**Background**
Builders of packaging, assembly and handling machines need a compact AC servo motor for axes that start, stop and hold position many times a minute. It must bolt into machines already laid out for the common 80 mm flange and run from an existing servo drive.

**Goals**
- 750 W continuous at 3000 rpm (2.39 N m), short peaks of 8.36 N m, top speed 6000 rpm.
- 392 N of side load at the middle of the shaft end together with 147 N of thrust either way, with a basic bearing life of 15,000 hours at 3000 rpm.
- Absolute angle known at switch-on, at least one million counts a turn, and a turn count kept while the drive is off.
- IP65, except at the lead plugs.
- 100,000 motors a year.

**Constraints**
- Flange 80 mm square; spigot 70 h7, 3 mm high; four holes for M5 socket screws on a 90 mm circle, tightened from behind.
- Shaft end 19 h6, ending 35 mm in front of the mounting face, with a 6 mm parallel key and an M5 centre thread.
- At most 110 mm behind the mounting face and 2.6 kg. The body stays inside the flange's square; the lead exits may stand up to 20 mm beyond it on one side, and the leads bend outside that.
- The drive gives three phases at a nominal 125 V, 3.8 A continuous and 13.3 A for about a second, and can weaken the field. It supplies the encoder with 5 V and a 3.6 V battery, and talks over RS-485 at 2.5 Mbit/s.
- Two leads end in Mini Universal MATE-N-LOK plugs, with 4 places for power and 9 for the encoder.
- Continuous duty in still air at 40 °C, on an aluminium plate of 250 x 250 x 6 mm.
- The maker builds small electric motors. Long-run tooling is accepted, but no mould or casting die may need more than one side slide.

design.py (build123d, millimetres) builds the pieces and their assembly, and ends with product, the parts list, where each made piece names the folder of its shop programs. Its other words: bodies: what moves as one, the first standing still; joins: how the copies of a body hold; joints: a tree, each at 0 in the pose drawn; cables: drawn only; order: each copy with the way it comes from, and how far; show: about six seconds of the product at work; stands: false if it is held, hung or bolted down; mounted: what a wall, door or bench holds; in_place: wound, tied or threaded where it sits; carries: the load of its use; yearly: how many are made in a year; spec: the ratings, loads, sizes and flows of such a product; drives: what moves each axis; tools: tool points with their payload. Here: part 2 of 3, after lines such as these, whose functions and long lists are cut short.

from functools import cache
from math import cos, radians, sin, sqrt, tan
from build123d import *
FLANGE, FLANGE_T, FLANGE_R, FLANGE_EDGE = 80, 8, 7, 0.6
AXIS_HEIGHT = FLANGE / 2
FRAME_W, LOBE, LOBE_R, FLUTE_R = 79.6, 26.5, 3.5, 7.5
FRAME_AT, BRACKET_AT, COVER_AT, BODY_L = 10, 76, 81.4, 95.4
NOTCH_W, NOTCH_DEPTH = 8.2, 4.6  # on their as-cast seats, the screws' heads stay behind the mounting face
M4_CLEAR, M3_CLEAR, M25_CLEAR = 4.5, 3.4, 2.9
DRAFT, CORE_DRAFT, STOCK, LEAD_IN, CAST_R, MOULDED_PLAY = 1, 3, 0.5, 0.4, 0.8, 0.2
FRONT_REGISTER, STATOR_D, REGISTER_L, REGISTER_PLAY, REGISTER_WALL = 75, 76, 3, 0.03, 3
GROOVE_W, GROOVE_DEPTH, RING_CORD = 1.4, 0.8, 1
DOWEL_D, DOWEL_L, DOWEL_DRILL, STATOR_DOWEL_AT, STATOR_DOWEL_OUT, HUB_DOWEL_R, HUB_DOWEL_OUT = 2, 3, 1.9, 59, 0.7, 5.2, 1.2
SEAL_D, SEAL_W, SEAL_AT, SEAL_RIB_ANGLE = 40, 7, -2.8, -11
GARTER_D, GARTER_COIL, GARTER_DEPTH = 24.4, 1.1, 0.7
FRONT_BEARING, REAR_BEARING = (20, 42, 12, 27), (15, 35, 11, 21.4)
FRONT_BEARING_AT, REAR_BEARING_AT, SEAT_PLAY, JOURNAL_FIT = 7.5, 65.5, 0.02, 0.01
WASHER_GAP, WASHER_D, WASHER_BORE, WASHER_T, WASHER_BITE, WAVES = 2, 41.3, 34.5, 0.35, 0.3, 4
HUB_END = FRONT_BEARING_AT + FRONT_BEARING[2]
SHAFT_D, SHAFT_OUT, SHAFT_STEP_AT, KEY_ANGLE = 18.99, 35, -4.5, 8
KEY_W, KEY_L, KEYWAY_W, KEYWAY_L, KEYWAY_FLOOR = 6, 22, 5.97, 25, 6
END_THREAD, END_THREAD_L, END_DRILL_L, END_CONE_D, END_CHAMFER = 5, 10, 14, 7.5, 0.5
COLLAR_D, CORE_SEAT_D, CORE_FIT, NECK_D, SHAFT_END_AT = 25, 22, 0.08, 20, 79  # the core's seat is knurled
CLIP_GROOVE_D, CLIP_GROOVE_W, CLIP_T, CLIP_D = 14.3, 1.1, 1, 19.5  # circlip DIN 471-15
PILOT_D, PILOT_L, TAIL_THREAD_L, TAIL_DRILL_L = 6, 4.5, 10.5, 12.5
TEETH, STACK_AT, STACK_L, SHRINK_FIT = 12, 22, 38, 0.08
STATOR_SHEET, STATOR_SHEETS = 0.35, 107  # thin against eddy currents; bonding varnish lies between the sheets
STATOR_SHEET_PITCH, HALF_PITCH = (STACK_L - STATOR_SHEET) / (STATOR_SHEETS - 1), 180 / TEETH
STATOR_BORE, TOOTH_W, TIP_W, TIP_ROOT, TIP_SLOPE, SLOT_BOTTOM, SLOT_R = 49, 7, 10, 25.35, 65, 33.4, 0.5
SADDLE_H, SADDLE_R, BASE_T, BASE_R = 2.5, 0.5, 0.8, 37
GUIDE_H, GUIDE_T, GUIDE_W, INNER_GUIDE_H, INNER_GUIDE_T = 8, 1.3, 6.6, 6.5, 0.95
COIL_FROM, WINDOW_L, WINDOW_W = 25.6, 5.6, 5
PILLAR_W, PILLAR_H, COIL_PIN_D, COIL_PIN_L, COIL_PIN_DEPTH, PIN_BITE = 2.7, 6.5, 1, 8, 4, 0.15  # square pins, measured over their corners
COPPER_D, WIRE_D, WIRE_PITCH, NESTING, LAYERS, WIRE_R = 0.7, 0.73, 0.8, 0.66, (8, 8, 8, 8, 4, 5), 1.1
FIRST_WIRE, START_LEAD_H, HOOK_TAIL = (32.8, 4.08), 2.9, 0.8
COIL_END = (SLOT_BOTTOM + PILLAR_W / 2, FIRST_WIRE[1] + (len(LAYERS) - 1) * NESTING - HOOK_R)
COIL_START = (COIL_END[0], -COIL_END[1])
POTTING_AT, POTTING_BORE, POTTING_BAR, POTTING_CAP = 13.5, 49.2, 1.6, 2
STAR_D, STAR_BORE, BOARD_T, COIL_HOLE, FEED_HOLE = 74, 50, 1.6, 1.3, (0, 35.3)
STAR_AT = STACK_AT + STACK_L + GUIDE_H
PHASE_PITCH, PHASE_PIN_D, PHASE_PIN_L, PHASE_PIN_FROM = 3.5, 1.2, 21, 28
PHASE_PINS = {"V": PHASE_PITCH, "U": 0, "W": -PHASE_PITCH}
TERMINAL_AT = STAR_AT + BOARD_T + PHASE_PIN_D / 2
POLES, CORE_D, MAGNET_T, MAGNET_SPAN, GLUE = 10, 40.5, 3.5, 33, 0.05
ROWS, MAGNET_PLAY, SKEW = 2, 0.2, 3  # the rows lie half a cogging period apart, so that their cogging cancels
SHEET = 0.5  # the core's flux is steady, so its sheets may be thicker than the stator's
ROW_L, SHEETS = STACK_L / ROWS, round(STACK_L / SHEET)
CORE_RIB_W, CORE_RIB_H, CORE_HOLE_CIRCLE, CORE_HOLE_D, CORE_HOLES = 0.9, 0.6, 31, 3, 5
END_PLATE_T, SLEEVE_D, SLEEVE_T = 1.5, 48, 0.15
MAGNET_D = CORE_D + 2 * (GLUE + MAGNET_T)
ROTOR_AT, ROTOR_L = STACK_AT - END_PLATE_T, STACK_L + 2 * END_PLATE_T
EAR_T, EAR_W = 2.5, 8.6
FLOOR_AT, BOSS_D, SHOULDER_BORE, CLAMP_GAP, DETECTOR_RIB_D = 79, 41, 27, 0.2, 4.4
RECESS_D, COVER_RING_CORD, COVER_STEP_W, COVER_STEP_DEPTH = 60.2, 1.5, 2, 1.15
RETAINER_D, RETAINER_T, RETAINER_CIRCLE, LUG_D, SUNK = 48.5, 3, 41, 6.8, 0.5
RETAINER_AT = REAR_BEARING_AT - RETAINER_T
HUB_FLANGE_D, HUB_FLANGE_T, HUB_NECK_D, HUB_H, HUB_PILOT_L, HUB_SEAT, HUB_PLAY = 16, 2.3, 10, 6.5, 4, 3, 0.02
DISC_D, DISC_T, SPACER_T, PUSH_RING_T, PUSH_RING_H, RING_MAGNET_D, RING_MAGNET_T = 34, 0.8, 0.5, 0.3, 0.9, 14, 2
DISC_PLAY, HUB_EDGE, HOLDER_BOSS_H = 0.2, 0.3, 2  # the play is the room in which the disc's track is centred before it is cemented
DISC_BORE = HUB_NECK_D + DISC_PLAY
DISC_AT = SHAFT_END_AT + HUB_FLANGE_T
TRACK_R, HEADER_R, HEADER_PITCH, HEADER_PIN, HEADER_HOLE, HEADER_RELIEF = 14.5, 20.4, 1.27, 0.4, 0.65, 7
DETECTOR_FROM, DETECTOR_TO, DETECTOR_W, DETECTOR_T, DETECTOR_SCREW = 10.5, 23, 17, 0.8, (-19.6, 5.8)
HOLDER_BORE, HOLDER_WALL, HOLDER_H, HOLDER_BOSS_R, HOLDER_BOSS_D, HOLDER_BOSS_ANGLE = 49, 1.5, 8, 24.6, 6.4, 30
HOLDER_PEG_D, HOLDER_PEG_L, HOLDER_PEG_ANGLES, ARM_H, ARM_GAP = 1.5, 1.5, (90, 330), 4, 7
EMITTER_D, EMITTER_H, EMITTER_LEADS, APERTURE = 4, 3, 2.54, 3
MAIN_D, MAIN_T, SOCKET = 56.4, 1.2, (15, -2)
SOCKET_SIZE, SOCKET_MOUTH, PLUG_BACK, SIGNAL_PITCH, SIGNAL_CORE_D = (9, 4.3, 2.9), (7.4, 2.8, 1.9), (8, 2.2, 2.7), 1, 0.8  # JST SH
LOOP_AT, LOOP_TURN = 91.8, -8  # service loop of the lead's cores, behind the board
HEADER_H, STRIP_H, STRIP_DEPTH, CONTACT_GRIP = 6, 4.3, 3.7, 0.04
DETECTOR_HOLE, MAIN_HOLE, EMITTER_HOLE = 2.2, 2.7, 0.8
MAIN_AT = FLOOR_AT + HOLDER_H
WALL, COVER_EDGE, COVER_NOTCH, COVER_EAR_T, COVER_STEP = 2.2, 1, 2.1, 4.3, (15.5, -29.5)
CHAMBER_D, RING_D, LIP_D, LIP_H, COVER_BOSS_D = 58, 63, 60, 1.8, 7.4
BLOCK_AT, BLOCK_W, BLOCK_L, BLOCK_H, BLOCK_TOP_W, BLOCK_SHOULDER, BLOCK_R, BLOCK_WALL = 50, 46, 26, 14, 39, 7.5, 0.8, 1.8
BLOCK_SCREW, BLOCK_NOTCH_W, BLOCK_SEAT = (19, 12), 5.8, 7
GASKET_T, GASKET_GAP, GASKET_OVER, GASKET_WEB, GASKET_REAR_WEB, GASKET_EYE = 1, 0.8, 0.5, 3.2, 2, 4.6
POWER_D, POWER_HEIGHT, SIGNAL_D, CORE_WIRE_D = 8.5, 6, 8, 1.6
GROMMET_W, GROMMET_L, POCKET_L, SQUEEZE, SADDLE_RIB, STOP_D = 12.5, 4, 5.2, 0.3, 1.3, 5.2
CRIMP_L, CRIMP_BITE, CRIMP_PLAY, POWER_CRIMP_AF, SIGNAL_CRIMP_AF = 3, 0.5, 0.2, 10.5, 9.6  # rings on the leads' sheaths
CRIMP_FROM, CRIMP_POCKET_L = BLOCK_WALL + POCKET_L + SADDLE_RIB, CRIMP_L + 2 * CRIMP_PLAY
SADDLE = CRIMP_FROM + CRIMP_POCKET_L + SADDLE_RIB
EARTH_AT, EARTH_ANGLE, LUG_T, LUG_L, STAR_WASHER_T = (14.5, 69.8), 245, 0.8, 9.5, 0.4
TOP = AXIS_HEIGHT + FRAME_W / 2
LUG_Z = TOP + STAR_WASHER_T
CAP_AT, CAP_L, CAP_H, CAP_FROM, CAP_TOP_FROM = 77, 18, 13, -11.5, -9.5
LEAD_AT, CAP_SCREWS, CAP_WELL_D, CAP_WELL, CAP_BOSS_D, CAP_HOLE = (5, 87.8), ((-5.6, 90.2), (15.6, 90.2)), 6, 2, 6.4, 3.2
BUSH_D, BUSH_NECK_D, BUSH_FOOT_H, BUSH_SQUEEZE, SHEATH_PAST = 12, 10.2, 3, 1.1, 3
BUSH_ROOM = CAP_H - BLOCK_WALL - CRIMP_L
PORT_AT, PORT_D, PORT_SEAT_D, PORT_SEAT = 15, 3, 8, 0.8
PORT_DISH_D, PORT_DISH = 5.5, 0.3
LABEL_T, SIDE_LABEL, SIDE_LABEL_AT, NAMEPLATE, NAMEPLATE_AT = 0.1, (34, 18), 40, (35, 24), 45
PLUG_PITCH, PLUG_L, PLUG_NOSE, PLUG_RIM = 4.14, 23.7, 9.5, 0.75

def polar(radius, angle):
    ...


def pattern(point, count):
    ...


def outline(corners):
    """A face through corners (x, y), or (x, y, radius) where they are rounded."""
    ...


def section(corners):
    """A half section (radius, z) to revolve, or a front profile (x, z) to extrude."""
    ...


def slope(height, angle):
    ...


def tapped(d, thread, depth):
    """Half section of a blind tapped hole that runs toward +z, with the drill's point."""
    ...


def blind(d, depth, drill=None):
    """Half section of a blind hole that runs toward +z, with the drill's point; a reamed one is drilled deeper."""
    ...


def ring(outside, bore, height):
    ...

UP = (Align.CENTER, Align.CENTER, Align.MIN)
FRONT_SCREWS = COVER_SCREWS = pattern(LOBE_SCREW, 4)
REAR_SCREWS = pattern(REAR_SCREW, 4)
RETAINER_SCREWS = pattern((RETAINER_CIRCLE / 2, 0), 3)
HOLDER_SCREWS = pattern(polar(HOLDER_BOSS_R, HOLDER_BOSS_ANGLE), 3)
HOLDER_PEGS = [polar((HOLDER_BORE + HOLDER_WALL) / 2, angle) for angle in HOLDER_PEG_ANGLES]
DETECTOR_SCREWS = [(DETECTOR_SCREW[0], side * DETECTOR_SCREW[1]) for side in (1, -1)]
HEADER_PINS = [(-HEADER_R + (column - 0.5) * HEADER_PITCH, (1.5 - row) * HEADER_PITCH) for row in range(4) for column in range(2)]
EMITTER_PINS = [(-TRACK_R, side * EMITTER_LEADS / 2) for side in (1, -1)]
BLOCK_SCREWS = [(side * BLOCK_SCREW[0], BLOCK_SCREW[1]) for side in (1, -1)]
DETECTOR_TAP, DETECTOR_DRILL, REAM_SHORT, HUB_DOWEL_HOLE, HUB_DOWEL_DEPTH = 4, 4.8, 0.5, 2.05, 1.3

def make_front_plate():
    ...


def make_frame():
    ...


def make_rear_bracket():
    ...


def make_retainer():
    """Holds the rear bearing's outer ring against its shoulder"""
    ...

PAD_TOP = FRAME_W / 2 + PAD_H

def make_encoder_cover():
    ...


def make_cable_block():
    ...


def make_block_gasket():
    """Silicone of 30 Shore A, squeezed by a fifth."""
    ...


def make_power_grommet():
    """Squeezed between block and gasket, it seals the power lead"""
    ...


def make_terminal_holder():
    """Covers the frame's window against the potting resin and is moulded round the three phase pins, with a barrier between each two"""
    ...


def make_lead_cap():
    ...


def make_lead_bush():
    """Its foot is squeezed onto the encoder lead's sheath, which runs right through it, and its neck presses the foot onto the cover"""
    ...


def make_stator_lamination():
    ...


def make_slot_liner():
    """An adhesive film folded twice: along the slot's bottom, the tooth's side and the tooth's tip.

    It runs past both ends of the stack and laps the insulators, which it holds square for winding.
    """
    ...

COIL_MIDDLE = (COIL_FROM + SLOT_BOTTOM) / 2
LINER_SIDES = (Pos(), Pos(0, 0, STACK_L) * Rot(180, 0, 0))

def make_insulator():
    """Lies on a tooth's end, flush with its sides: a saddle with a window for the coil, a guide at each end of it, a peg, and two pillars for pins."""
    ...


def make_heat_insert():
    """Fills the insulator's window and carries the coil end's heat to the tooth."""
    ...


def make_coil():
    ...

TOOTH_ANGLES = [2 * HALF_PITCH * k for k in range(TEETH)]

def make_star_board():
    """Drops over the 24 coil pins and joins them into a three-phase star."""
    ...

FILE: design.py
def make_potting():
    """Epoxy round both sets of coil ends and over the star board and all its joints; the stack lies from z = 0."""
    front, far = STACK_AT - POTTING_AT, STATOR_D
    with BuildPart() as wound:
        for layers, start in ((4, COIL_FROM), (len(LAYERS), FIRST_WIRE[0] - (LAYERS[-2] + 1) * WIRE_PITCH)):
            half = FIRST_WIRE[1] + (layers - 1) * NESTING + WIRE_D / 2 + 0.03
            end = SADDLE_H + layers * WIRE_PITCH - 0.03
            with BuildSketch(Plane.YZ.offset(start)):
                with Locations((0, STACK_L / 2)):
                    RectangleRounded(2 * half, STACK_L + 2 * end, (layers - 1) * NESTING + WIRE_R)
            extrude(amount=SLOT_BOTTOM - start)
        # The wire's two leads and their hooks
        side, inner = COIL_END[1] + PILLAR_W / 2, FIRST_WIRE[0] - 3 * WIRE_PITCH
        with BuildSketch(Plane.XY.offset(STACK_L)):
            with Locations((SLOT_BOTTOM, -side)):
                Rectangle(PILLAR_W, side - FIRST_WIRE[1] + WIRE_PITCH / 2, align=Align.MIN)
            with Locations((inner, side - PILLAR_W)):
                Rectangle(SLOT_BOTTOM + PILLAR_W - inner, PILLAR_W, align=Align.MIN)
        extrude(amount=GUIDE_H)
    under, face = STAR_AT - STACK_AT, STAR_AT + BOARD_T - STACK_AT
    with BuildPart() as sector:
        with Locations((0, 0, -front)):
            add(ring(FRONT_REGISTER, POTTING_BORE, front))
        revolve(section([(POTTING_BORE / 2, STACK_L), (STATOR_D / 2, STACK_L), (STATOR_D / 2, face + POTTING_CAP), (STAR_BORE / 2, face + POTTING_CAP),
                         (STAR_BORE / 2, face), (STAR_D / 2, face), (STAR_D / 2, under), (POTTING_BORE / 2, under)]), Axis.Z)
        with BuildSketch():
            with Locations(*[Location(polar(POTTING_BORE / 2 + 0.6, angle), angle) for angle in (HALF_PITCH, -HALF_PITCH)]):
                Rectangle(1, POTTING_BAR)
        extrude(amount=STACK_L)
        extrude(Pos(0, 0, -far) * outline([(0, 0), polar(far, -HALF_PITCH), polar(far, HALF_PITCH)]), 2 * far, dir=(0, 0, 1), mode=Mode.INTERSECT)
        add(wound.part, mode=Mode.SUBTRACT)
        with Locations(Rot(180, 0, 0), Pos(0, 0, STACK_L)):
            add(make_insulator(), mode=Mode.SUBTRACT)
        with Locations(*LINER_SIDES):
            add(make_slot_liner(), mode=Mode.SUBTRACT)
        with Locations(*[(x, y, face) for x, y in (COIL_START, COIL_END)]):
            Cylinder(COIL_HOLE / 2, PILLAR_H - COIL_PIN_DEPTH + COIL_PIN_L - GUIDE_H - BOARD_T, align=UP, mode=Mode.SUBTRACT)
    with BuildPart() as potting:
        with PolarLocations(0, TEETH):
            add(sector.part)
        with Locations(*[(x, PHASE_PIN_FROM, face) for x in PHASE_PINS.values()]):
            Box(PHASE_PIN_D, PHASE_PIN_L, PHASE_PIN_D, align=(Align.CENTER, Align.MIN, Align.MIN), mode=Mode.SUBTRACT)
    return potting.part


# ---------------------------------------------------------------- rotor
def shaft_steps():
    """Diameter and rear end of each step of the shaft, from its output end."""
    return [(SHAFT_D, SHAFT_STEP_AT), (FRONT_BEARING[0] + JOURNAL_FIT, HUB_END), (COLLAR_D, ROTOR_AT),
            (CORE_SEAT_D + CORE_FIT, ROTOR_AT + ROTOR_L + 1), (NECK_D, REAR_BEARING_AT), (REAR_BEARING[0] + JOURNAL_FIT, SHAFT_END_AT)]


CLIP_AT = REAR_BEARING_AT + REAR_BEARING[2]


def make_shaft():
    (end, step), (journal, collar), (big, core), (seat, neck), (thin, rear), (tail, last) = [(d / 2, z) for d, z in shaft_steps()]
    groove, edge = CLIP_GROOVE_D / 2, END_CHAMFER
    with BuildPart() as shaft:
        revolve(section([(0, -SHAFT_OUT), (end - edge, -SHAFT_OUT), (end, edge - SHAFT_OUT), (end, step), (journal, step + 1), (journal, collar),
                         (big, collar), (big, core), (seat, core), (seat, neck - 1), (seat - LEAD_IN, neck), (thin, neck), (thin, rear), (tail, rear),
                         (tail, CLIP_AT), (groove, CLIP_AT), (groove, CLIP_AT + CLIP_GROOVE_W), (tail, CLIP_AT + CLIP_GROOVE_W),
                         (tail, last - LEAD_IN), (tail - LEAD_IN, last), (0, last)]), Axis.Z)
        # Tapped centre hole
        revolve(Pos(0, 0, -SHAFT_OUT) * tapped(END_THREAD, END_THREAD_L, END_DRILL_L), Axis.Z, mode=Mode.SUBTRACT)
        with Locations((0, 0, -SHAFT_OUT)):
            Cone(END_CONE_D / 2, 0, END_CONE_D / 2 / tan(radians(30)), align=UP, mode=Mode.SUBTRACT)
        # Pilot bore and thread for the encoder hub
        tail_face = Plane((0, 0, last), z_dir=(0, 0, -1))
        revolve(tail_face * tapped(3, TAIL_THREAD_L, TAIL_DRILL_L), Axis.Z, mode=Mode.SUBTRACT)
        revolve(tail_face * section([(0, 0), (PILOT_D / 2 + LEAD_IN, 0), (PILOT_D / 2, slope(LEAD_IN, 60)), (PILOT_D / 2, PILOT_L + 0.5),
                                     (0, PILOT_L + 0.5)]), Axis.Z, mode=Mode.SUBTRACT)
        # Hole of the hub's dowel, in line with the keyway
        plane = Plane((HUB_DOWEL_R, 0, last), z_dir=(0, 0, -1))
        revolve(plane * blind(DOWEL_D, DOWEL_L - HUB_DOWEL_OUT, DOWEL_DRILL), Axis(plane.origin, plane.z_dir), mode=Mode.SUBTRACT)
        # Keyway, open at the end
        with BuildSketch(Plane.YZ.offset(KEYWAY_FLOOR)):
            with Locations((0, -SHAFT_OUT)):
                SlotOverall(2 * KEYWAY_L, KEYWAY_W, 90)
        extrude(amount=KEY_W, mode=Mode.SUBTRACT)
    return shaft.part


CORE_HOLE_PLACES = pattern((CORE_HOLE_CIRCLE / 2, 0), CORE_HOLES)


def make_rotor_lamination():
    """Its ribs space the magnets"""
    with BuildPart() as lamination:
        with BuildSketch():
            Circle(CORE_D / 2)
            with PolarLocations(CORE_D / 2, POLES, 180 / POLES):
                Rectangle(2 * CORE_RIB_H, CORE_RIB_W)
            Circle(CORE_SEAT_D / 2, mode=Mode.SUBTRACT)
            with Locations(*CORE_HOLE_PLACES):
                Circle(CORE_HOLE_D / 2, mode=Mode.SUBTRACT)
        extrude(amount=SHEET)
    return lamination.part


def make_end_plate():
    """Non-magnetic; shuts the magnets in and gives stock for balancing"""
    return ring(MAGNET_D, CORE_SEAT_D, END_PLATE_T)


def make_sleeve():
    """Holds the magnets at 6000 rpm"""
    return ring(SLEEVE_D, SLEEVE_D - 2 * SLEEVE_T, ROTOR_L)


def make_magnet():
    """An arc of sintered NdFeB, shorter than its half of the stack"""
    inner, length = CORE_D / 2 + GLUE, ROW_L - MAGNET_PLAY
    with BuildPart() as magnet:
        revolve(Rot(0, 0, -MAGNET_SPAN / 2) * section([(inner, 0), (MAGNET_D / 2, 0), (MAGNET_D / 2, length), (inner, length)]), Axis.Z, MAGNET_SPAN)
    return magnet.part


# ---------------------------------------------------------------- encoder
def make_encoder_hub():
    pilot, neck, flange, well = (PILOT_D - HUB_PLAY) / 2, HUB_NECK_D / 2, HUB_FLANGE_D / 2, PILOT_D / 2
    with BuildPart() as hub:
        revolve(section([(M3_CLEAR / 2, -HUB_PILOT_L), (pilot - HUB_EDGE, -HUB_PILOT_L), (pilot, HUB_EDGE - HUB_PILOT_L), (pilot, 0), (flange, 0),
                         (flange, HUB_FLANGE_T), (neck, HUB_FLANGE_T), (neck, HUB_H - HUB_EDGE), (neck - HUB_EDGE, HUB_H), (well, HUB_H), (well, HUB_SEAT),
                         (M3_CLEAR / 2, HUB_SEAT)]), Axis.Z)
        plane = Plane((HUB_DOWEL_R, 0, 0))
        revolve(plane * blind(HUB_DOWEL_HOLE, HUB_DOWEL_DEPTH), Axis(plane.origin, plane.z_dir), mode=Mode.SUBTRACT)
    return hub.part


def make_code_disc():
    return ring(DISC_D, DISC_BORE, DISC_T)


def make_disc_spacer():
    return ring(HUB_FLANGE_D, DISC_BORE, SPACER_T)


def make_push_ring():
    bore, knee = HUB_NECK_D / 2 - 0.02, HUB_NECK_D / 2 + 1.3
    with BuildPart() as push:
        revolve(section([(bore, PUSH_RING_H - PUSH_RING_T), (knee, 0), (HUB_FLANGE_D / 2, 0), (HUB_FLANGE_D / 2, PUSH_RING_T),
                         (knee, PUSH_RING_T), (bore, PUSH_RING_H)]), Axis.Z)
    return push.part


def make_count_magnet():
    return ring(RING_MAGNET_D, HUB_NECK_D + 2 * GLUE, RING_MAGNET_T)


def make_emitter_holder():
    """A dust ring round the disc that carries the main board, with an arm that holds the emitter over the track."""
    inner, tube = HOLDER_BORE / 2, EMITTER_D / 2 + HOLDER_WALL
    lean = slope(HOLDER_H, DRAFT / 2)
    with BuildPart() as holder:
        revolve(section([(inner + lean, 0), (inner + HOLDER_WALL, 0), (inner + HOLDER_WALL + lean, HOLDER_H), (inner, HOLDER_H)]), Axis.Z)
        with Locations(*HOLDER_SCREWS):
            Cone(HOLDER_BOSS_D / 2 - lean, HOLDER_BOSS_D / 2, HOLDER_H, align=UP)
        # The arm is forked round the header's pins
        with BuildSketch(Plane.XY.offset(HOLDER_H)):
            with Locations(*[(-(TRACK_R + inner) / 2, side * (ARM_GAP + HOLDER_WALL) / 2) for side in (1, -1)]):
                Rectangle(inner - TRACK_R, HOLDER_WALL)
        extrude(amount=-ARM_H, taper=DRAFT / 2)
        with BuildSketch(Plane.XY.offset(HOLDER_H)):
            with Locations((-TRACK_R, 0)):
                SlotOverall(ARM_GAP + 2 * HOLDER_WALL + 1, 2 * tube, 90)
        extrude(amount=-ARM_H, taper=DRAFT / 2)
        with Locations((-TRACK_R, 0, HOLDER_H)):
            CounterBoreHole(APERTURE / 2, (EMITTER_D + MOULDED_PLAY) / 2, EMITTER_H)
        with Locations(*HOLDER_SCREWS):
            Cone(M25_CLEAR / 2 + lean, M25_CLEAR / 2, HOLDER_H, align=UP, mode=Mode.SUBTRACT)
        with Locations(*[(x, y, -HOLDER_PEG_L) for x, y in HOLDER_PEGS]):
            Cone(HOLDER_PEG_D / 2 - 0.2, HOLDER_PEG_D / 2 - 0.05, HOLDER_PEG_L, align=UP)
    return holder.part


DETECTOR_CORNERS = [(-DETECTOR_FROM, DETECTOR_W / 2, 1), (-DETECTOR_TO, DETECTOR_W / 2, 3), (-DETECTOR_TO, -DETECTOR_W / 2, 3), (-DETECTOR_FROM, -DETECTOR_W / 2, 1)]


def make_detector_board():
    with BuildPart() as board:
        extrude(outline(DETECTOR_CORNERS), DETECTOR_T, dir=(0, 0, 1))
        with Locations(*DETECTOR_SCREWS):
            Hole(DETECTOR_HOLE / 2)
        with Locations(*HEADER_PINS):
            Hole(HEADER_HOLE / 2)
    return board.part


def make_encoder_board():
    with BuildPart() as board:
        Cylinder(MAIN_D / 2, MAIN_T, align=UP)
        with Locations(*HOLDER_SCREWS):
            Hole(MAIN_HOLE / 2)
        with Locations(*HEADER_PINS):
            Hole(HEADER_HOLE / 2)
        with Locations(*EMITTER_PINS):
            Hole(EMITTER_HOLE / 2)
    return board.part


def make_emitter():
    with BuildPart() as emitter:
        Cylinder(EMITTER_D / 2, EMITTER_H, align=UP)
        chamfer(emitter.edges().group_by(Axis.Z)[0], 0.3)
        with Locations(*[(0, y, EMITTER_H) for _, y in EMITTER_PINS]):
            Cylinder(0.25, MAIN_T + 1, align=UP)
    return emitter.part


def make_header():
    with BuildPart() as header:
        with Locations((-HEADER_R, 0, DETECTOR_T)):
            Box(2 * HEADER_PITCH + 0.6, 4 * HEADER_PITCH, 1, align=UP)
        with Locations(*[(x, y, -0.4) for x, y in HEADER_PINS]):
            Box(HEADER_PIN, HEADER_PIN, 0.4 + DETECTOR_T + HEADER_H, align=UP)
    return header.part


def make_header_socket():
    """Under the main board, so that this pulls off the detector's pins."""
    with BuildPart() as socket:
        with Locations((-HEADER_R, 0, -STRIP_H)):
            Box(2 * HEADER_PITCH + 0.5, 4 * HEADER_PITCH + 0.4, STRIP_H, align=UP)
        with Locations(*[(x, y, -STRIP_H) for x, y in HEADER_PINS]):
            Box(HEADER_PIN - CONTACT_GRIP, HEADER_PIN - CONTACT_GRIP, STRIP_DEPTH, align=UP, mode=Mode.SUBTRACT)
        with Locations(*HEADER_PINS):
            Box(HEADER_PIN, HEADER_PIN, MAIN_T + 1, align=UP)
    return socket.part


# ---------------------------------------------------------------- standard parts
def make_socket_screw(d, length):
    """ISO 4762"""
    head, key = {3: (5.5, 2.5), 4: (7, 3)}[d]
    with BuildPart() as screw:
        revolve(section([(0, -length), (0.38 * d, -length), (d / 2, 0.12 * d - length), (d / 2, 0), (head / 2, 0), (head / 2, 0.9 * d),
                         (head / 2 - 0.1 * d, d), (0, d)]), Axis.Z)
        with BuildSketch(Plane.XY.offset(d)):
            RegularPolygon(key / 2, 6, major_radius=False)
        extrude(amount=-0.55 * d, mode=Mode.SUBTRACT)
    return screw.part


def make_pan_screw(d, length, point=0.12):
    """ISO 7045, or with a long point a tapping screw"""
    head, high = {2: (4, 1.6), 2.5: (5, 2.1), 2.9: (5.5, 2.4), 3: (5.6, 2.4)}[d]
    with BuildPart() as screw:
        revolve(section([(0, -length), (d / 2 - point * d * (1 if point < 0.5 else 0.5), -length), (d / 2, point * d - length), (d / 2, 0),
                         (head / 2, 0), (head / 2, high, 0.55 * high), (0, high)]), Axis.Z)
        with BuildSketch(Plane.XY.offset(high)):
            Rectangle(0.55 * head, 0.13 * head)
            Rectangle(0.13 * head, 0.55 * head)
        extrude(amount=-0.55 * high, mode=Mode.SUBTRACT)
    return screw.part


def make_countersunk_screw(length):
    """ISO 10642, M3"""
    with BuildPart() as screw:
        revolve(section([(0, -length), (1.2, -length), (1.5, 0.3 - length), (1.5, -1.86), (3.36, 0), (0, 0)]), Axis.Z)
        with BuildSketch():
            RegularPolygon(1, 6, major_radius=False)
        extrude(amount=-1.3, mode=Mode.SUBTRACT)
    return screw.part


def make_pin(d, length):
    """A dowel ISO 2338, or a phase pin"""
    with BuildPart() as pin:
        Cylinder(d / 2, length, align=UP)
        chamfer(pin.edges().filter_by(GeomType.CIRCLE), 0.2)
    return pin.part


def make_coil_pin():
    """Its corners cut into the insulator's round hole, and its point leads the star board on"""
    with BuildPart() as pin:
        with BuildSketch():
            RegularPolygon(COIL_PIN_D / 2, 4)
        extrude(amount=COIL_PIN_L)
        chamfer(pin.edges().filter_by(Plane.XY), 0.2)
    return pin.part


def make_crimp_ring(across_flats, lead_d):
    """Crimped to a hexagon that bites into the lead's sheath"""
    with BuildPart() as crimp:
        with BuildSketch():
            RegularPolygon(across_flats / 2, 6, major_radius=False)
            Circle((lead_d - CRIMP_BITE) / 2, mode=Mode.SUBTRACT)
        extrude(amount=CRIMP_L)
    return crimp.part


def make_inner_ring(bearing):
    bore, _, width, shoulder = bearing
    with BuildPart() as inner:
        add(ring(shoulder, bore, width))
        with Locations((0, 0, width / 2)):
            Torus(shoulder / 2 + 0.15 * width, 0.25 * width + 0.03, mode=Mode.SUBTRACT)
    return inner.part


def make_outer_ring(bearing):
    _, outside, width, shoulder = bearing
    with BuildPart() as outer:
        add(ring(outside, shoulder + 0.6, width))
        chamfer(outer.edges().filter_by(GeomType.CIRCLE).group_by(SortBy.RADIUS)[-1], 0.3)
        with Locations((0, 0, width / 2)):
            Torus(shoulder / 2 + 0.15 * width, 0.25 * width)
    return outer.part


def make_o_ring(bore, cord):
    with BuildPart() as o_ring:
        Torus((bore + cord) / 2, cord / 2)
    return o_ring.part


def make_register_ring(diameter):
    """Stretched onto its register, it presses on the groove's floor and on the frame's bore."""
    return make_o_ring(diameter - GROOVE_DEPTH - RING_CORD, RING_CORD)


def make_oil_seal():
    """Radial shaft seal with a dust lip; its face is recessed and has six pairs of ribs."""
    outside, shaft, lip = SEAL_D / 2 + 0.1, FRONT_BEARING[0] / 2, (GARTER_D - GARTER_COIL) / 2 + 0.05
    with BuildPart() as seal:
        revolve(section([(outside - 0.4, 0), (outside, 0.4), (outside, SEAL_W - 0.6), (outside - 0.3, SEAL_W), (18.3, SEAL_W), (18.3, 2.8), (12.6, 2.8),
                         (12.6, 6.2), (11, 6.2), (shaft - 0.2, 5), (11, 2.6), (11, 1.4), (shaft - 0.05, 0.7), (shaft - 0.05, 0.3), (10.9, 0.4), (11.1, 0),
                         (lip, 0), (lip, 1.2), (16.8, 1.2), (17.2, 0.4), (18.2, 0.4), (18.5, 0)]), Axis.Z)
        with BuildSketch(Plane.XY.offset(1.2)):
            with PolarLocations(15, 6, SEAL_RIB_ANGLE), GridLocations(0, 1.8, 1, 2):
                Rectangle(2.8, 0.6)
        extrude(amount=-0.4)
    return seal.part


def make_garter_spring():
    return make_o_ring(GARTER_D - GARTER_COIL, GARTER_COIL)

def make_wave_washer():
    wave = (WASHER_GAP + WASHER_BITE - WASHER_T) / 2
    rims = [Edge.make_spline([Vector(*polar(d / 2, angle), wave * (1 + cos(radians(WAVES * angle)))) for angle in range(0, 360, 10)], periodic=True)
            for d in (WASHER_BORE, WASHER_D)]
    with BuildPart() as washer:
        add(Solid.extrude(Face.make_surface_from_curves(*rims), (0, 0, WASHER_T)))
    return washer.part


def make_circlip():
    with BuildPart() as clip:
        with BuildSketch():
            with Locations((-0.5, 0)):
                Circle(CLIP_D / 2 - 1)
            with Locations((8.6, 1.9), (8.6, -1.9)):
                Circle(1.8)
                Circle(0.8, mode=Mode.SUBTRACT)
            Circle(CLIP_GROOVE_D / 2, mode=Mode.SUBTRACT)
            Rectangle(CLIP_D, 0.8, align=(Align.MIN, Align.CENTER), mode=Mode.SUBTRACT)
        extrude(amount=CLIP_T)
    return clip.part


def make_key():
    """DIN 6885 form B"""
    with BuildPart() as key:
        Box(KEY_W, KEY_W, KEY_L, align=(Align.MIN, Align.CENTER, Align.MIN))
        chamfer(key.edges().filter_by(Axis.Z), 0.3)
    return key.part


def make_port_plug():
    head, stem, length = PORT_SEAT_D / 2 - 0.1, PORT_D / 2 - GLUE, (FRAME_W - FRONT_REGISTER) / 2 - 0.1
    with BuildPart() as plug:
        revolve(section([(0, PORT_DISH), (PORT_DISH_D / 4, PORT_DISH, 3), (PORT_DISH_D / 2, 0), (head, 0, 0.4), (head, PORT_SEAT), (stem, PORT_SEAT),
                         (stem, length - 0.3), (stem - 0.3, length), (0, length)]), Axis.Z)
    return plug.part


def make_earth_lug():
    """Ring tongue with a crimp barrel"""
    with BuildPart() as lug:
        with BuildSketch():
            Circle(2.8)
            Rectangle(LUG_L - 3, 2.6, align=(Align.MIN, Align.CENTER))
            Circle(1.6, mode=Mode.SUBTRACT)
        extrude(amount=LUG_T)
        with BuildSketch(Plane.YZ.offset(LUG_L)):
            with Locations((0, 1.6)):
                Circle(1.6)
                Circle(CORE_WIRE_D / 2, mode=Mode.SUBTRACT)
        extrude(amount=-4.5)
    return lug.part


def make_star_washer():
    """DIN 6798 A3.2: its teeth bite into the frame and lock the earth screw"""
    with BuildPart() as washer:
        add(ring(6, 3.2, STAR_WASHER_T))
        with PolarLocations(3, 9):
            Box(1.4, 0.3, STAR_WASHER_T, align=UP, mode=Mode.SUBTRACT)
    return washer.part


def make_label(size):
    with BuildPart() as label:
        with BuildSketch():
            RectangleRounded(*size, 1)
        extrude(amount=LABEL_T)
    return label.part


def plug_size(rows):
    return rows * PLUG_PITCH + 2 * PLUG_RIM


def make_plug(rows):
    """A square plug along y with a tower for each contact, a key and a latch"""
    size, body = plug_size(rows), PLUG_L - PLUG_NOSE
    with BuildPart() as plug:
        Box(size, body, size, align=(Align.CENTER, Align.MIN, Align.CENTER))
        with BuildSketch(Plane.XZ.offset(-body)):
            with GridLocations(PLUG_PITCH, PLUG_PITCH, rows, rows):
                RectangleRounded(3.5, 3.5, 0.9)
            with Locations(((rows - 1) * PLUG_PITCH / 2, (rows - 1) * PLUG_PITCH / 2)):
                Rectangle(3.5, 3.5)
        extrude(amount=-PLUG_NOSE)
        for y, depth in ((0, 6), (PLUG_L, -7)):
            with BuildSketch(Plane.XZ.offset(-y)):
                with GridLocations(PLUG_PITCH, PLUG_PITCH, rows, rows):
                    Circle(1.2)
            extrude(amount=-depth, mode=Mode.SUBTRACT)
        top = size / 2
        latch = [(9, top), (11, top), (11, top + 1.8), (18, top + 1.8), (18, top + 0.6), (20.5, top + 2.8), (3, top + 2.8), (3, top + 1.8), (9, top + 1.8)]
        extrude(Plane.YZ * outline(latch), 2, both=True)
    return plug.part


def plug_nose(grip=0):
    """The section of the board plug's nose, with its key, in the plane of the socket's mouth."""
    width, _, height = SOCKET_MOUTH
    with BuildSketch(Plane.XZ.offset(SOCKET_SIZE[1] / 2)) as nose:
        with Locations((0, SOCKET_SIZE[2] / 2)):
            Rectangle(width + grip, height + grip)
        with Locations((0, (SOCKET_SIZE[2] - height) / 2)):
            Rectangle(width / 2, height / 2, mode=Mode.SUBTRACT)
    return nose.sketch


def make_board_connector():
    """JST SH socket, seven places, with its mouth toward -y"""
    with BuildPart() as socket:
        Box(*SOCKET_SIZE, align=UP)
        extrude(plug_nose(), SOCKET_MOUTH[1], dir=(0, 1, 0), mode=Mode.SUBTRACT)
    return socket.part


def make_board_plug():
    """JST SH plug on the encoder lead's cores, drawn about its socket's origin"""
    with BuildPart() as plug:
        with Locations((0, -(SOCKET_SIZE[1] + PLUG_BACK[1]) / 2, SOCKET_SIZE[2] / 2)):
            Box(*PLUG_BACK)
        extrude(plug_nose(CONTACT_GRIP), SOCKET_MOUTH[1], dir=(0, 1, 0))
    return plug.part


# ---------------------------------------------------------------- assembly
MOTOR = Plane((0, 0, AXIS_HEIGHT), x_dir=(-1, 0, 0), z_dir=(0, 1, 0)).location
ROTOR = MOTOR * Rot(0, 0, KEY_ANGLE)
FLIP = Rot(180, 0, 0)
SEGMENTS = [MOTOR * Location((0, 0, STACK_AT), (0, 0, angle)) for angle in TOOTH_ANGLES]
ROW_ANGLES = [SKEW * (row - (ROWS - 1) / 2) for row in range(ROWS)]
MAGNET_PLACES = [(STACK_AT + row * ROW_L + MAGNET_PLAY / 2, skew + 360 / POLES * k) for row, skew in enumerate(ROW_ANGLES) for k in range(POLES)]
BLOCK_Z, CAP_Z = TOP + GASKET_GAP, AXIS_HEIGHT + PAD_TOP
POWER_Z = BLOCK_Z + POWER_HEIGHT
COVER_EAR = 3  # which of the cover's screws sits on the step
POWER_PLUG, SIGNAL_PLUG = (-56, 128, plug_size(2) / 2), (-72, 152, plug_size(3) / 2)


def at(behind, x=0, y=0):
    return MOTOR * Pos(x, y, behind)


if __name__ == "__main__":
    lamination, liner, insulator, insert, coil = make_stator_lamination(), make_slot_liner(), make_insulator(), make_heat_insert(), make_coil()
    rotor_lamination, magnet, end_plate = make_rotor_lamination(), make_magnet(), make_end_plate()
    front_screw, rear_screw, cover_screw = make_socket_screw(4, 12), make_socket_screw(4, 10), make_pan_screw(3, 18)
    retainer_screw, holder_screw, detector_screw = make_countersunk_screw(16), make_pan_screw(2.5, 14), make_pan_screw(2, 4)
    block_screw, cap_screw = make_pan_screw(2.5, 12), make_pan_screw(2.9, 19, point=0.8)
    dowel, coil_pin, phase_pin = make_pin(DOWEL_D, DOWEL_L), make_coil_pin(), make_pin(PHASE_PIN_D, PHASE_PIN_L)
    tooth_ends = [segment * end for segment in SEGMENTS for end in (FLIP, Pos(0, 0, STACK_L))]
    assembly = Compound(children=[
        at(0) * make_front_plate(),  # Front plate-1
        at(FRAME_AT) * make_frame(),  # Frame-1
        at(BRACKET_AT) * make_rear_bracket(),  # Rear bracket-1
        at(COVER_AT) * make_encoder_cover(),  # Encoder cover-1
        *[at(NOTCH_DEPTH, *place) * FLIP * front_screw for place in FRONT_SCREWS],  # Front screw
        *[at(BRACKET_AT + EAR_T, *place) * rear_screw for place in REAR_SCREWS],  # Bracket screw
        *[at(BODY_L, *place) * cover_screw for place in COVER_SCREWS[:COVER_EAR]],  # Cover screw
        at(COVER_AT + COVER_EAR_T, *COVER_SCREWS[COVER_EAR]) * make_pan_screw(3, 8),  # Short cover screw-1
        at(FRAME_AT + REGISTER_L / 2) * make_register_ring(FRONT_REGISTER),  # Front O-ring-1
        at(BRACKET_AT - REGISTER_L / 2) * make_register_ring(STATOR_D),  # Rear O-ring-1
        at(COVER_AT - COVER_STEP_DEPTH / 2) * make_o_ring(LIP_D, COVER_RING_CORD),  # Cover O-ring-1
        at(SEAL_AT) * make_oil_seal(),  # Oil seal-1
        at(SEAL_AT + GARTER_DEPTH) * make_garter_spring(),  # Garter spring-1
        at(FRONT_BEARING_AT - WASHER_GAP - WASHER_BITE / 2) * make_wave_washer(),  # Wave washer-1
        at(FRONT_BEARING_AT) * make_outer_ring(FRONT_BEARING),  # Front bearing outer-1
        at(FRONT_BEARING_AT) * make_inner_ring(FRONT_BEARING),  # Front bearing inner-1
        at(REAR_BEARING_AT) * make_outer_ring(REAR_BEARING),  # Rear bearing outer-1
        at(REAR_BEARING_AT) * make_inner_ring(REAR_BEARING),  # Rear bearing inner-1
        at(RETAINER_AT) * make_retainer(),  # Retainer-1
        *[at(FLOOR_AT - SUNK, *place) * retainer_screw for place in RETAINER_SCREWS],  # Retainer screw
        *[segment * Pos(0, 0, k * STATOR_SHEET_PITCH) * lamination for segment in SEGMENTS for k in range(STATOR_SHEETS)],  # Stator lamination
        *[segment * side * liner for segment in SEGMENTS for side in LINER_SIDES],  # Slot liner
        *[end * insulator for end in tooth_ends],  # Insulator
        *[end * Pos(COIL_MIDDLE, 0) * insert for end in tooth_ends],  # Heat insert
        *[segment * coil for segment in SEGMENTS],  # Coil
        *[segment * Pos(*place, STACK_L + PILLAR_H - COIL_PIN_DEPTH) * coil_pin for segment in SEGMENTS for place in (COIL_START, COIL_END)],  # Coil pin
        at(STAR_AT) * make_star_board(),  # Star board-1
        Location((0, STATOR_DOWEL_AT, AXIS_HEIGHT + STATOR_D / 2 - STATOR_DOWEL_OUT)) * dowel,  # Dowel-1
        Location((0, TERMINAL_AT, TOP)) * make_terminal_holder(),  # Terminal holder-1
        *[Location((-x, TERMINAL_AT, AXIS_HEIGHT + PHASE_PIN_FROM)) * phase_pin for x in PHASE_PINS.values()],  # Phase pin
        at(STACK_AT) * make_potting(),  # Potting-1
        Location((0, PORT_AT, FLANGE - TOP)) * make_port_plug(),  # Port plug-1
        ROTOR * make_shaft(),  # Shaft-1
        ROTOR * Pos(KEYWAY_FLOOR, 0, -SHAFT_OUT) * make_key(),  # Key-1
        *[ROTOR * Location((0, 0, STACK_AT + k * SHEET), (0, 0, ROW_ANGLES[k * ROWS // SHEETS])) * rotor_lamination for k in range(SHEETS)],  # Rotor lamination
        *[ROTOR * Location((0, 0, behind), (0, 0, angle)) * magnet for behind, angle in MAGNET_PLACES],  # Magnet
        *[at(behind) * end_plate for behind in (ROTOR_AT, STACK_AT + STACK_L)],  # End plate
        at(ROTOR_AT) * make_sleeve(),  # Sleeve-1
        at(CLIP_AT) * make_circlip(),  # Circlip-1
        ROTOR * Pos(HUB_DOWEL_R, 0, SHAFT_END_AT + HUB_DOWEL_OUT - DOWEL_L) * dowel,  # Dowel-2
        ROTOR * Pos(0, 0, SHAFT_END_AT) * make_encoder_hub(),  # Encoder hub-1
        at(SHAFT_END_AT + HUB_SEAT) * make_socket_screw(3, 12),  # Hub screw-1
        at(DISC_AT) * make_code_disc(),  # Code disc-1
        at(DISC_AT + DISC_T) * make_disc_spacer(),  # Disc spacer-1
        at(DISC_AT + DISC_T + SPACER_T) * make_push_ring(),  # Push ring-1
        at(DISC_AT + DISC_T + SPACER_T + PUSH_RING_H) * make_count_magnet(),  # Count magnet-1
        at(FLOOR_AT) * make_detector_board(),  # Detector board-1
        at(FLOOR_AT) * make_header(),  # Header-1
        *[at(FLOOR_AT + DETECTOR_T, *place) * detector_screw for place in DETECTOR_SCREWS],  # Detector screw
        at(FLOOR_AT) * make_emitter_holder(),  # Emitter holder-1
        at(MAIN_AT - EMITTER_H, -TRACK_R) * make_emitter(),  # Emitter-1
        at(MAIN_AT) * make_encoder_board(),  # Encoder board-1
        at(MAIN_AT) * make_header_socket(),  # Header socket-1
        at(MAIN_AT + MAIN_T, *SOCKET) * make_board_connector(),  # Board connector-1
        at(MAIN_AT + MAIN_T, *SOCKET) * make_board_plug(),  # Board plug-1
        *[at(MAIN_AT + MAIN_T, *place) * holder_screw for place in HOLDER_SCREWS],  # Holder screw
        Location((0, BLOCK_AT, TOP - (GASKET_T - GASKET_GAP) / 2)) * make_block_gasket(),  # Block gasket-1
        Location((0, BLOCK_AT + BLOCK_WALL + (POCKET_L - GROMMET_L) / 2, BLOCK_Z)) * make_power_grommet(),  # Power grommet-1
        Plane((0, BLOCK_AT + CRIMP_FROM + CRIMP_PLAY, POWER_Z), (0, 0, 1), (0, 1, 0)).location * make_crimp_ring(POWER_CRIMP_AF, POWER_D),  # Power crimp ring-1
        Location((0, BLOCK_AT, BLOCK_Z)) * make_cable_block(),  # Cable block-1
        *[Location((x, BLOCK_AT + y, BLOCK_Z + BLOCK_SEAT)) * block_screw for x, y in BLOCK_SCREWS],  # Block screw
        Location((*EARTH_AT, TOP)) * make_star_washer(),  # Earth washer-1
        Location((*EARTH_AT, LUG_Z), (0, 0, EARTH_ANGLE)) * make_earth_lug(),  # Earth lug-1
        Location((*EARTH_AT, LUG_Z + LUG_T)) * make_pan_screw(3, 5),  # Earth screw-1
        Location((*LEAD_AT, CAP_Z - BUSH_SQUEEZE / 2)) * make_lead_bush(),  # Lead bush-1
        Location((*LEAD_AT, CAP_Z + BUSH_ROOM)) * make_crimp_ring(SIGNAL_CRIMP_AF, SIGNAL_D),  # Encoder crimp ring-1
        Location((0, CAP_AT, CAP_Z)) * make_lead_cap(),  # Lead cap-1
        *[Location((x, y, CAP_Z + CAP_H - CAP_WELL)) * cap_screw for x, y in CAP_SCREWS],  # Cap screw
        Plane((FRAME_W / 2, SIDE_LABEL_AT, AXIS_HEIGHT), (0, 1, 0), (1, 0, 0)).location * make_label(SIDE_LABEL),  # Side label-1
        Plane((0, NAMEPLATE_AT, FLANGE - TOP), (0, 1, 0), (0, 0, -1)).location * make_label(NAMEPLATE),  # Nameplate-1
        Location(POWER_PLUG) * make_plug(2),  # Power plug-1
        Location(SIGNAL_PLUG) * make_plug(3),  # Encoder plug-1
    ])


# ---------------------------------------------------------------- product
FRONT, REAR, ABOVE, BELOW = [0, -1, 0], [0, 1, 0], [0, 0, 1], [0, 0, -1]
BLACK = "#242426 plastic"


def copies(name, count, first=1):
    return [f"{name}-{n}" for n in range(first, first + count)]


def put(names, way=None, travel=10):
    step = {"put": [names] if isinstance(names, str) else names}
    return step | ({"from": way, "travel": travel} if way else {})


def outward(angle):
    x, z = polar(1, angle)
    return [-x, 0, z]


def made(folder, material, finish, **more):
    return {"folder": folder, "material": material, "finish": finish, **more}


def bought(name, finish, material=None, grams=None, **more):
    return {"bought": name, "finish": finish} | ({"material": material, "grams": grams} if material else {}) | more


def segment_parts(tooth):
    pair = 2 * tooth + 1
    return (copies("Stator lamination", STATOR_SHEETS, tooth * STATOR_SHEETS + 1), copies("Slot liner", 2, pair), copies("Insulator", 2, pair),
            copies("Heat insert", 2, pair), copies("Coil pin", 2, pair), f"Coil-{tooth + 1}")


def segment_joins(tooth):
    sheets, liners, insulators, _, pins, coil = segment_parts(tooth)
    middle = sheets[STATOR_SHEETS // 2]
    return [*[[a, b, "glue"] for a, b in zip(sheets, sheets[1:])],  # bonding varnish
            [middle, "Frame-1", "glue"],
            *[[insulator, part, "glue"] for insulator in insulators for part in (*liners, "Potting-1")],
            *[join for pin in pins for join in ([pin, insulators[1], "press"], [coil, pin, "solder"], [pin, "Star board-1", "solder"])]]


def segment_group(tooth):
    sheets, liners, insulators, inserts, pins, coil = segment_parts(tooth)
    angle = TOOTH_ANGLES[tooth]
    return {"group": f"segment {tooth + 1}", "steps": [
        put(sheets[0]), *[put(sheet, REAR, 3) for sheet in sheets[1:]], put(insulators[0], FRONT), put(insulators[1], REAR), put(pins, REAR),
        put(liners[0], outward(angle + 90), 8), put(liners[1], outward(angle - 90), 8), put(inserts[0], FRONT), put(inserts[1], REAR),
        {"put": [coil], "in_place": "wound"}]}


def lead(d, finish, *points):
    return {"d": d, "finish": finish, "through": [["stator", list(place), list(way)] for place, way in points]}


def on_motor(x, y, behind):
    return -x, behind, AXIS_HEIGHT + y


SHEATH_END, STRIPPED, BUNDLE, CORE_LAY, CORE_BEND = BLOCK_AT + SADDLE, 16, 2.6, 1.4, 3 * CORE_WIRE_D
POWER_TAIL, SIGNAL_TAIL = [(x, y - STRIPPED, z) for x, y, z in (POWER_PLUG, SIGNAL_PLUG)]
PHASE_COLOURS, EARTH_COLOUR = ["red plastic", "white plastic", "black plastic"], "#7fae1e plastic"
SIGNAL_COLOURS = ["white plastic", "black plastic", "red plastic", "pink plastic", "light blue plastic", "purple plastic", EARTH_COLOUR]


def phase_core(phase, colour):
    """From the sheath's end to its terminal pin; the middle core lies above the other two."""
    x = -PHASE_PINS[phase]
    side, z = CORE_LAY if x > 0 else -CORE_LAY, POWER_Z - CORE_LAY if x else POWER_Z + CORE_LAY
    return lead(CORE_WIRE_D, colour, ((side, SHEATH_END, z), REAR), ((x, TERMINAL_AT - PHASE_PIN_D / 2, z), REAR))


def earth_core():
    """Two half loops make it far longer than its way to the lug, so that it is the last core to come taut."""
    def lug_line(out, z):
        return *[a + b for a, b in zip(EARTH_AT, polar(LUG_L + out, EARTH_ANGLE))], z
    low, inward, away = LUG_Z + CORE_WIRE_D, (*polar(-1, EARTH_ANGLE), 0), (*polar(1, EARTH_ANGLE), 0)
    high = low + 2 * CORE_BEND
    return lead(CORE_WIRE_D, EARTH_COLOUR, ((CORE_LAY, SHEATH_END, POWER_Z + CORE_LAY), REAR),
                ((CORE_LAY + CORE_BEND, SHEATH_END + CORE_BEND, high - 1.5), (1, 0, 0.3)), ((CORE_LAY + 2 * CORE_BEND, SHEATH_END, high), FRONT),
                (lug_line(0, high), away), (lug_line(CORE_BEND, low + CORE_BEND), BELOW), (lug_line(0, low), inward), (lug_line(-4, low), inward))


def plug_core(d, colour, tail, plug, rows, place):
    x, z = [(k - (rows - 1) / 2) * PLUG_PITCH for k in divmod(place, rows)]
    near = BUNDLE / PLUG_PITCH / (rows - 1)
    return lead(d, colour, ((tail[0] + near * x, tail[1], tail[2] + near * z), REAR), ((plug[0] + x, plug[1], plug[2] + z), REAR),
                ((plug[0] + x, plug[1] + 5, plug[2] + z), REAR))


def signal_core(pin, colour):
    """Down the tunnel and behind the board in a service loop, which lets the cover stand 50 mm off while the plug is handled."""
    shift = (pin - (len(SIGNAL_COLOURS) - 1) / 2) * SIGNAL_PITCH
    down, up, plug = -LEAD_AT[0] - shift, SOCKET[0] + shift, SOCKET[1] - SOCKET_SIZE[1] / 2 - PLUG_BACK[1]
    board, level = MAIN_AT + MAIN_T, MAIN_AT + MAIN_T + SOCKET_SIZE[2] / 2
    return lead(SIGNAL_CORE_D, colour, (on_motor(down, PAD_TOP - SHEATH_PAST, LEAD_AT[1]), BELOW), (on_motor(down, CHAMBER_D / 2, board + 1.2), BELOW),
                (on_motor(down, CHAMBER_D / 4, LOOP_AT), BELOW), (on_motor(down, LOOP_TURN, LOOP_AT), BELOW),
                (on_motor((down + up) / 2, LOOP_TURN - (up - down) / 2, LOOP_AT), (-1, 0, 0)), (on_motor(up, LOOP_TURN, level), ABOVE),
                (on_motor(up, plug, level), ABOVE))


ROTOR_SHEETS, MAGNETS, PHASE_TERMINALS = copies("Rotor lamination", SHEETS), copies("Magnet", ROWS * POLES), copies("Phase pin", len(PHASE_PINS))
OIL_SEAL = "radial shaft seal 20 x 40 x 7 with dust lip, NBR"

product = {
    "name": "AC servo motor, 750 W, 80 mm flange, with keyed shaft",
    "yearly": 100000,
    "pieces": {
        "Front plate": made("front_plate", "aluminium A380", "aluminium"),
        "Frame": made("frame", "aluminium 6063-T6", "aluminium"),
        "Rear bracket": made("rear_bracket", "aluminium A380", "aluminium"),
        "Retainer": made("retainer", "steel DC01", "zinc steel"),
        "Encoder cover": made("encoder_cover", "PBT-GF30 V0", BLACK),
        "Cable block": made("cable_block", "PBT-GF30 V0", BLACK),
        "Block gasket": made("block_gasket", "silicone", "#d8d8d4 rubber"),
        "Power grommet": made("power_grommet", "rubber NBR", "black rubber"),
        "Lead cap": made("lead_cap", "PBT-GF30 V0", BLACK),
        "Lead bush": made("lead_bush", "rubber NBR", "black rubber"),
        "Stator lamination": made("stator_lamination", "electrical steel M270-35A", "steel"),
        "Slot liner": made("slot_liner", "PET", "#efe9d2 plastic"),
        "Insulator": made("insulator", "PPS-GF40", "#d9c9a3 plastic"),
        "Heat insert": made("heat_insert", "silicone", "grey rubber"),
        "Coil": made("coil", "copper", "copper", flexible=True),  # soft wire that bends only while it is wound, and is rigid once potted
        "Star board": made("star_board", "FR4", "green plastic"),
        "Terminal holder": made("terminal_holder", "PBT-GF30 V0", BLACK),
        "Shaft": made("shaft", "steel C45", "steel"),
        "Rotor lamination": made("rotor_lamination", "electrical steel M400-50A", "steel"),
        "End plate": made("end_plate", "stainless steel 304", "stainless steel"),
        "Sleeve": made("sleeve", "stainless steel 304", "stainless steel"),
        "Encoder hub": made("encoder_hub", "aluminium 6061-T6", "aluminium"),
        "Disc spacer": made("disc_spacer", "stainless steel 304", "stainless steel"),
        "Emitter holder": made("emitter_holder", "PBT-GF30 V0", BLACK),
        "Detector board": made("detector_board", "FR4", "green plastic"),
        "Encoder board": made("encoder_board", "FR4", "green plastic"),
        "Magnet": bought("NdFeB arc magnet N48SH, R23.8 x 3.5 x 18.8, 33 degrees, nickel plated", "nickel", "steel", 6.3),
        "Count magnet": bought("NdFeB ring magnet 14 x 10.1 x 2, magnetised across", "nickel", "steel", 1.1),
        "Potting": bought("heat-conducting epoxy potting resin, class F", "#b9782a clear", "epoxy resin", 45),
        "Code disc": bought("glass code disc 34 x 10.2 x 0.8, chrome pattern", "clear", "glass", 1.7),
        "Push ring": bought("push-on ring for a 10 mm shaft", "blackened steel", "spring steel", 0.3, flexible=True),
        "Emitter": bought("infrared LED 850 nm 20 mA with collimating lens, 4 mm", "clear", "plastic", 0.1),
        "Header": bought("pin header 2 x 4, pitch 1.27, 6 high", "brass", "brass", 0.15),
        "Header socket": bought("socket strip 2 x 4, pitch 1.27, 4.3 high", "black plastic", "phosphor bronze", 0.15),
        "Board connector": bought("JST SH socket SM07B-SRSS-TB, 7 places, keyed", "#efe9d2 plastic", "PA6", 0.2),
        "Board plug": bought("JST SH plug SHR-07V-S, 7 places, keyed", "white plastic", "PA6", 0.1),
        "Coil pin": bought("square terminal pin 0.7 x 8, tinned brass", "tin", "brass", 0.03),
        "Phase pin": bought("terminal pin 1.2 x 21, tinned copper, 20 A", "tin", "copper", 0.2),
        "Power crimp ring": bought("crimp ring for an 8.5 mm cable, 3 long", "brass", "brass", 1.1),
        "Encoder crimp ring": bought("crimp ring for an 8 mm cable, 3 long, stainless", "stainless steel", "stainless steel 304", 0.8),
        "Dowel": {"bought": "ISO2338 2x3"},
        "Front bearing outer": {"bought": "BEARING 6004"}, "Front bearing inner": {"bought": "BEARING 6004"},
        "Rear bearing outer": {"bought": "BEARING 6202"}, "Rear bearing inner": {"bought": "BEARING 6202"},
        "Wave washer": bought("wave spring for a 42 bearing bore, 34.5 x 41.3 x 0.35, free height 3.4, 60 N at 2", "blackened steel", "spring steel", 1.1, flexible=True),
        "Circlip": bought("circlip DIN 471-15", "blackened steel", "spring steel", 0.7, flexible=True),
        "Oil seal": bought(OIL_SEAL, "black rubber", "rubber NBR", 8.7),
        "Garter spring": bought(OIL_SEAL, "steel", "stainless steel 304", 0.3),
        "Key": bought("parallel key DIN 6885 B 6 x 6 x 22", "steel", "steel C45", 6.2),
        "Front O-ring": bought("ORING 73x1", "black rubber"),
        "Rear O-ring": bought("ORING 74x1", "black rubber"),
        "Cover O-ring": bought("ORING 60x1.5", "black rubber"),
        "Front screw": bought("ISO4762 M4x12", "blackened steel"),
        "Bracket screw": bought("ISO4762 M4x10", "blackened steel"),
        "Cover screw": bought("ISO7045 M3x18", "blackened steel"),
        "Short cover screw": bought("ISO7045 M3x8", "blackened steel"),
        "Retainer screw": {"bought": "ISO10642 M3x16"},
        "Hub screw": {"bought": "ISO4762 M3x12"},
        "Detector screw": {"bought": "ISO7045 M2x4"},
        "Holder screw": {"bought": "ISO7045 M2.5x14"},
        "Block screw": bought("ISO7045 M2.5x12", "blackened steel"),
        "Cap screw": bought("TAPPING 2.9x19", "blackened steel"),
        "Earth screw": {"bought": "ISO7045 M3x5"},
        "Earth washer": bought("serrated lock washer DIN 6798 A3.2", "zinc steel", "spring steel", 0.05),
        "Earth lug": bought("ring terminal M3 for 0.75 mm2, tinned", "tin", "copper", 0.4),
        "Port plug": bought("nylon hole plug for a 3 mm hole", "white plastic", "PA6", 0.05),
        "Side label": bought("self-adhesive label 34 x 18", "#dcdee0 plastic", "PET", 0.08),
        "Nameplate": bought("self-adhesive label 35 x 24", "#dcdee0 plastic", "PET", 0.12),
        "Power plug": bought("Mini Universal MATE-N-LOK plug, 4 places, 600 V 9 A", "#efe9d2 plastic", "PA6", 2.5),
        "Encoder plug": bought("Mini Universal MATE-N-LOK plug, 9 places", "#efe9d2 plastic", "PA6", 4.5),
    },
    "bodies": {
        "stator": ["Frame-1"],
        "rotor": ["Shaft-1", "Key-1", *ROTOR_SHEETS, *MAGNETS, *copies("End plate", 2), "Sleeve-1", "Front bearing inner-1", "Rear bearing inner-1",
                  "Circlip-1", "Dowel-2", "Encoder hub-1", "Hub screw-1", "Code disc-1", "Disc spacer-1", "Push ring-1", "Count magnet-1"],
    },
    "joins": [
        *[join for tooth in range(TEETH) for join in segment_joins(tooth)],
        ["Potting-1", "Frame-1", "glue"], ["Port plug-1", "Frame-1", "glue"],
        ["Dowel-1", "Frame-1", "press"], ["Dowel-2", "Shaft-1", "press"],
        *[join for pin in PHASE_TERMINALS for join in (["Terminal holder-1", pin, "overmould"], [pin, "Star board-1", "solder"])],
        ["Terminal holder-1", "Frame-1", "glue"],  # sealant, which keeps the resin in
        ["Side label-1", "Frame-1", "glue"], ["Nameplate-1", "Frame-1", "glue"],
        ["Oil seal-1", "Front plate-1", "press"], ["Key-1", "Shaft-1", "press"],
        *[[part, "Shaft-1", "press"] for part in (*ROTOR_SHEETS, *copies("End plate", 2), "Front bearing inner-1", "Rear bearing inner-1")],
        *[[part, "Sleeve-1", "glue"] for part in (*MAGNETS, *copies("End plate", 2))],
        ["Hub screw-1", "Shaft-1", "glue"],  # thread-locker
        ["Circlip-1", "Shaft-1", "snap"], ["Code disc-1", "Encoder hub-1", "glue"],
        ["Code disc-1", "Disc spacer-1", "glue"], ["Disc spacer-1", "Push ring-1", "glue"],
        ["Push ring-1", "Encoder hub-1", "press"], ["Count magnet-1", "Encoder hub-1", "glue"],
        ["Emitter-1", "Encoder board-1", "solder"], ["Board connector-1", "Encoder board-1", "solder"],
        ["Header-1", "Detector board-1", "solder"], ["Header socket-1", "Encoder board-1", "solder"],
        ["Header-1", "Header socket-1", "press"], ["Board plug-1", "Board connector-1", "press"],  # spring contacts grip the pins, and pull off by hand
    ],
    "joints": [{"name": "shaft", "type": "hinge", "on": "stator", "moves": "rotor", "at": [0, 0, AXIS_HEIGHT], "axis": FRONT}],
    # 164 turns a phase on ten poles give 2.39 N m at 3.8 A with hot magnets; toward 6000 rpm the drive weakens the field.
    "drives": [{"joint": "shaft", "by": ["Coil-1", "Magnet-1"], "rated": 2.39, "peak": 8.36, "speed": 36000, "brake": False}],
    "tools": [{"on": "Shaft-1", "at": [0, -SHAFT_OUT / 2, AXIS_HEIGHT], "payload_kg": 40}],

    # Three-phase 125 V, 3.8 A (13.3 A, 18.8 A at the crest, for a second or so) from the drive: power plug U, V, W; 0.75 mm2 cores; phase pins;
    # star board, whose tracks have the section of the coils' wire; coil pins; twelve coils.
    # Earth: power plug; green-yellow core; lug and screw on the frame.
    # 5 V, 0.1 A from the drive: encoder plug; board plug and connector; encoder board (controller, RS-485, emitter); socket and header; detector board.
    # 3.6 V battery, 0.02 mA, by the same lead: keeps the turn count. The serial pair (2.5 Mbit/s) and the shield run with it.
    # Each lead is anchored by a ring that is crimped on its sheath and shut in the block or the cap.
    # There is no brake, fan, fuse or stop button; the drive limits the current and cuts the phases.
    "cables": [
        lead(POWER_D, "black rubber", ((0, SHEATH_END, POWER_Z), FRONT), ((0, BLOCK_AT - 1, POWER_Z), FRONT), ((-7, 35.5, 86.5), (-1, -0.7, -0.1)),
             ((-27, 29, 84.2), (-1, -0.1, -0.3)), ((-47, 28, 72.5), (-1, 0, -0.8)), ((-68, 30, 50.5), (-0.6, 0.15, -1)),
             ((-77, 40, 26), (0, 0.8, -1)), ((-72, 62, 12), (0.35, 1, -0.3)), ((-60, 90, 5.5), (0.3, 1, -0.1)), (POWER_TAIL, REAR)),
        lead(SIGNAL_D, "black rubber", ((*LEAD_AT, CAP_Z - SHEATH_PAST), ABOVE), ((*LEAD_AT, CAP_Z + CAP_H - 1), ABOVE), ((2.3, 85.8, 99.4), (-1, -0.75, 1.2)),
             ((-5, 80.5, 102.5), (-1, -0.75, 0)), ((-23, 67, 97.5), (-1, -0.6, -0.5)),
             ((-53, 52, 78), (-1, -0.3, -0.75)), ((-86, 46, 47.5), (-0.9, 0, -1)),
             ((-101, 54, 23), (0, 0.8, -1)), ((-94, 74, 12), (0.6, 1, -0.25)), ((-78, 105, 7), (0.35, 1, -0.05)), (SIGNAL_TAIL, REAR)),
        *[phase_core(phase, colour) for phase, colour in zip("UVW", PHASE_COLOURS)], earth_core(),
        *[signal_core(pin, colour) for pin, colour in enumerate(SIGNAL_COLOURS)],
        *[plug_core(CORE_WIRE_D, colour, POWER_TAIL, POWER_PLUG, 2, k) for k, colour in enumerate([*PHASE_COLOURS, EARTH_COLOUR])],
        *[plug_core(SIGNAL_CORE_D, colour, SIGNAL_TAIL, SIGNAL_PLUG, 3, k) for k, colour in enumerate(SIGNAL_COLOURS)],
    ],
    # The rotor's sheets are pressed on as two stacks, which pins in their holes set to the keyway; the poles are magnetised once bonded
    # Screws in metal are pre-coated with thread-locker. Torques in N m: M4 2.5; hub and earth 1; retainer and cover 0.4; block 0.3;
    # holder 0.25; detector 0.15; the cap's tapping screws 0.6.
    "order": [
        *[segment_group(tooth) for tooth in range(TEETH)],
        {"group": "wound stator", "steps": [
            put("@segment 1"), *[put(f"@segment {tooth + 1}", REAR, 60) for tooth in range(1, TEETH)], put("Star board-1", REAR)]},
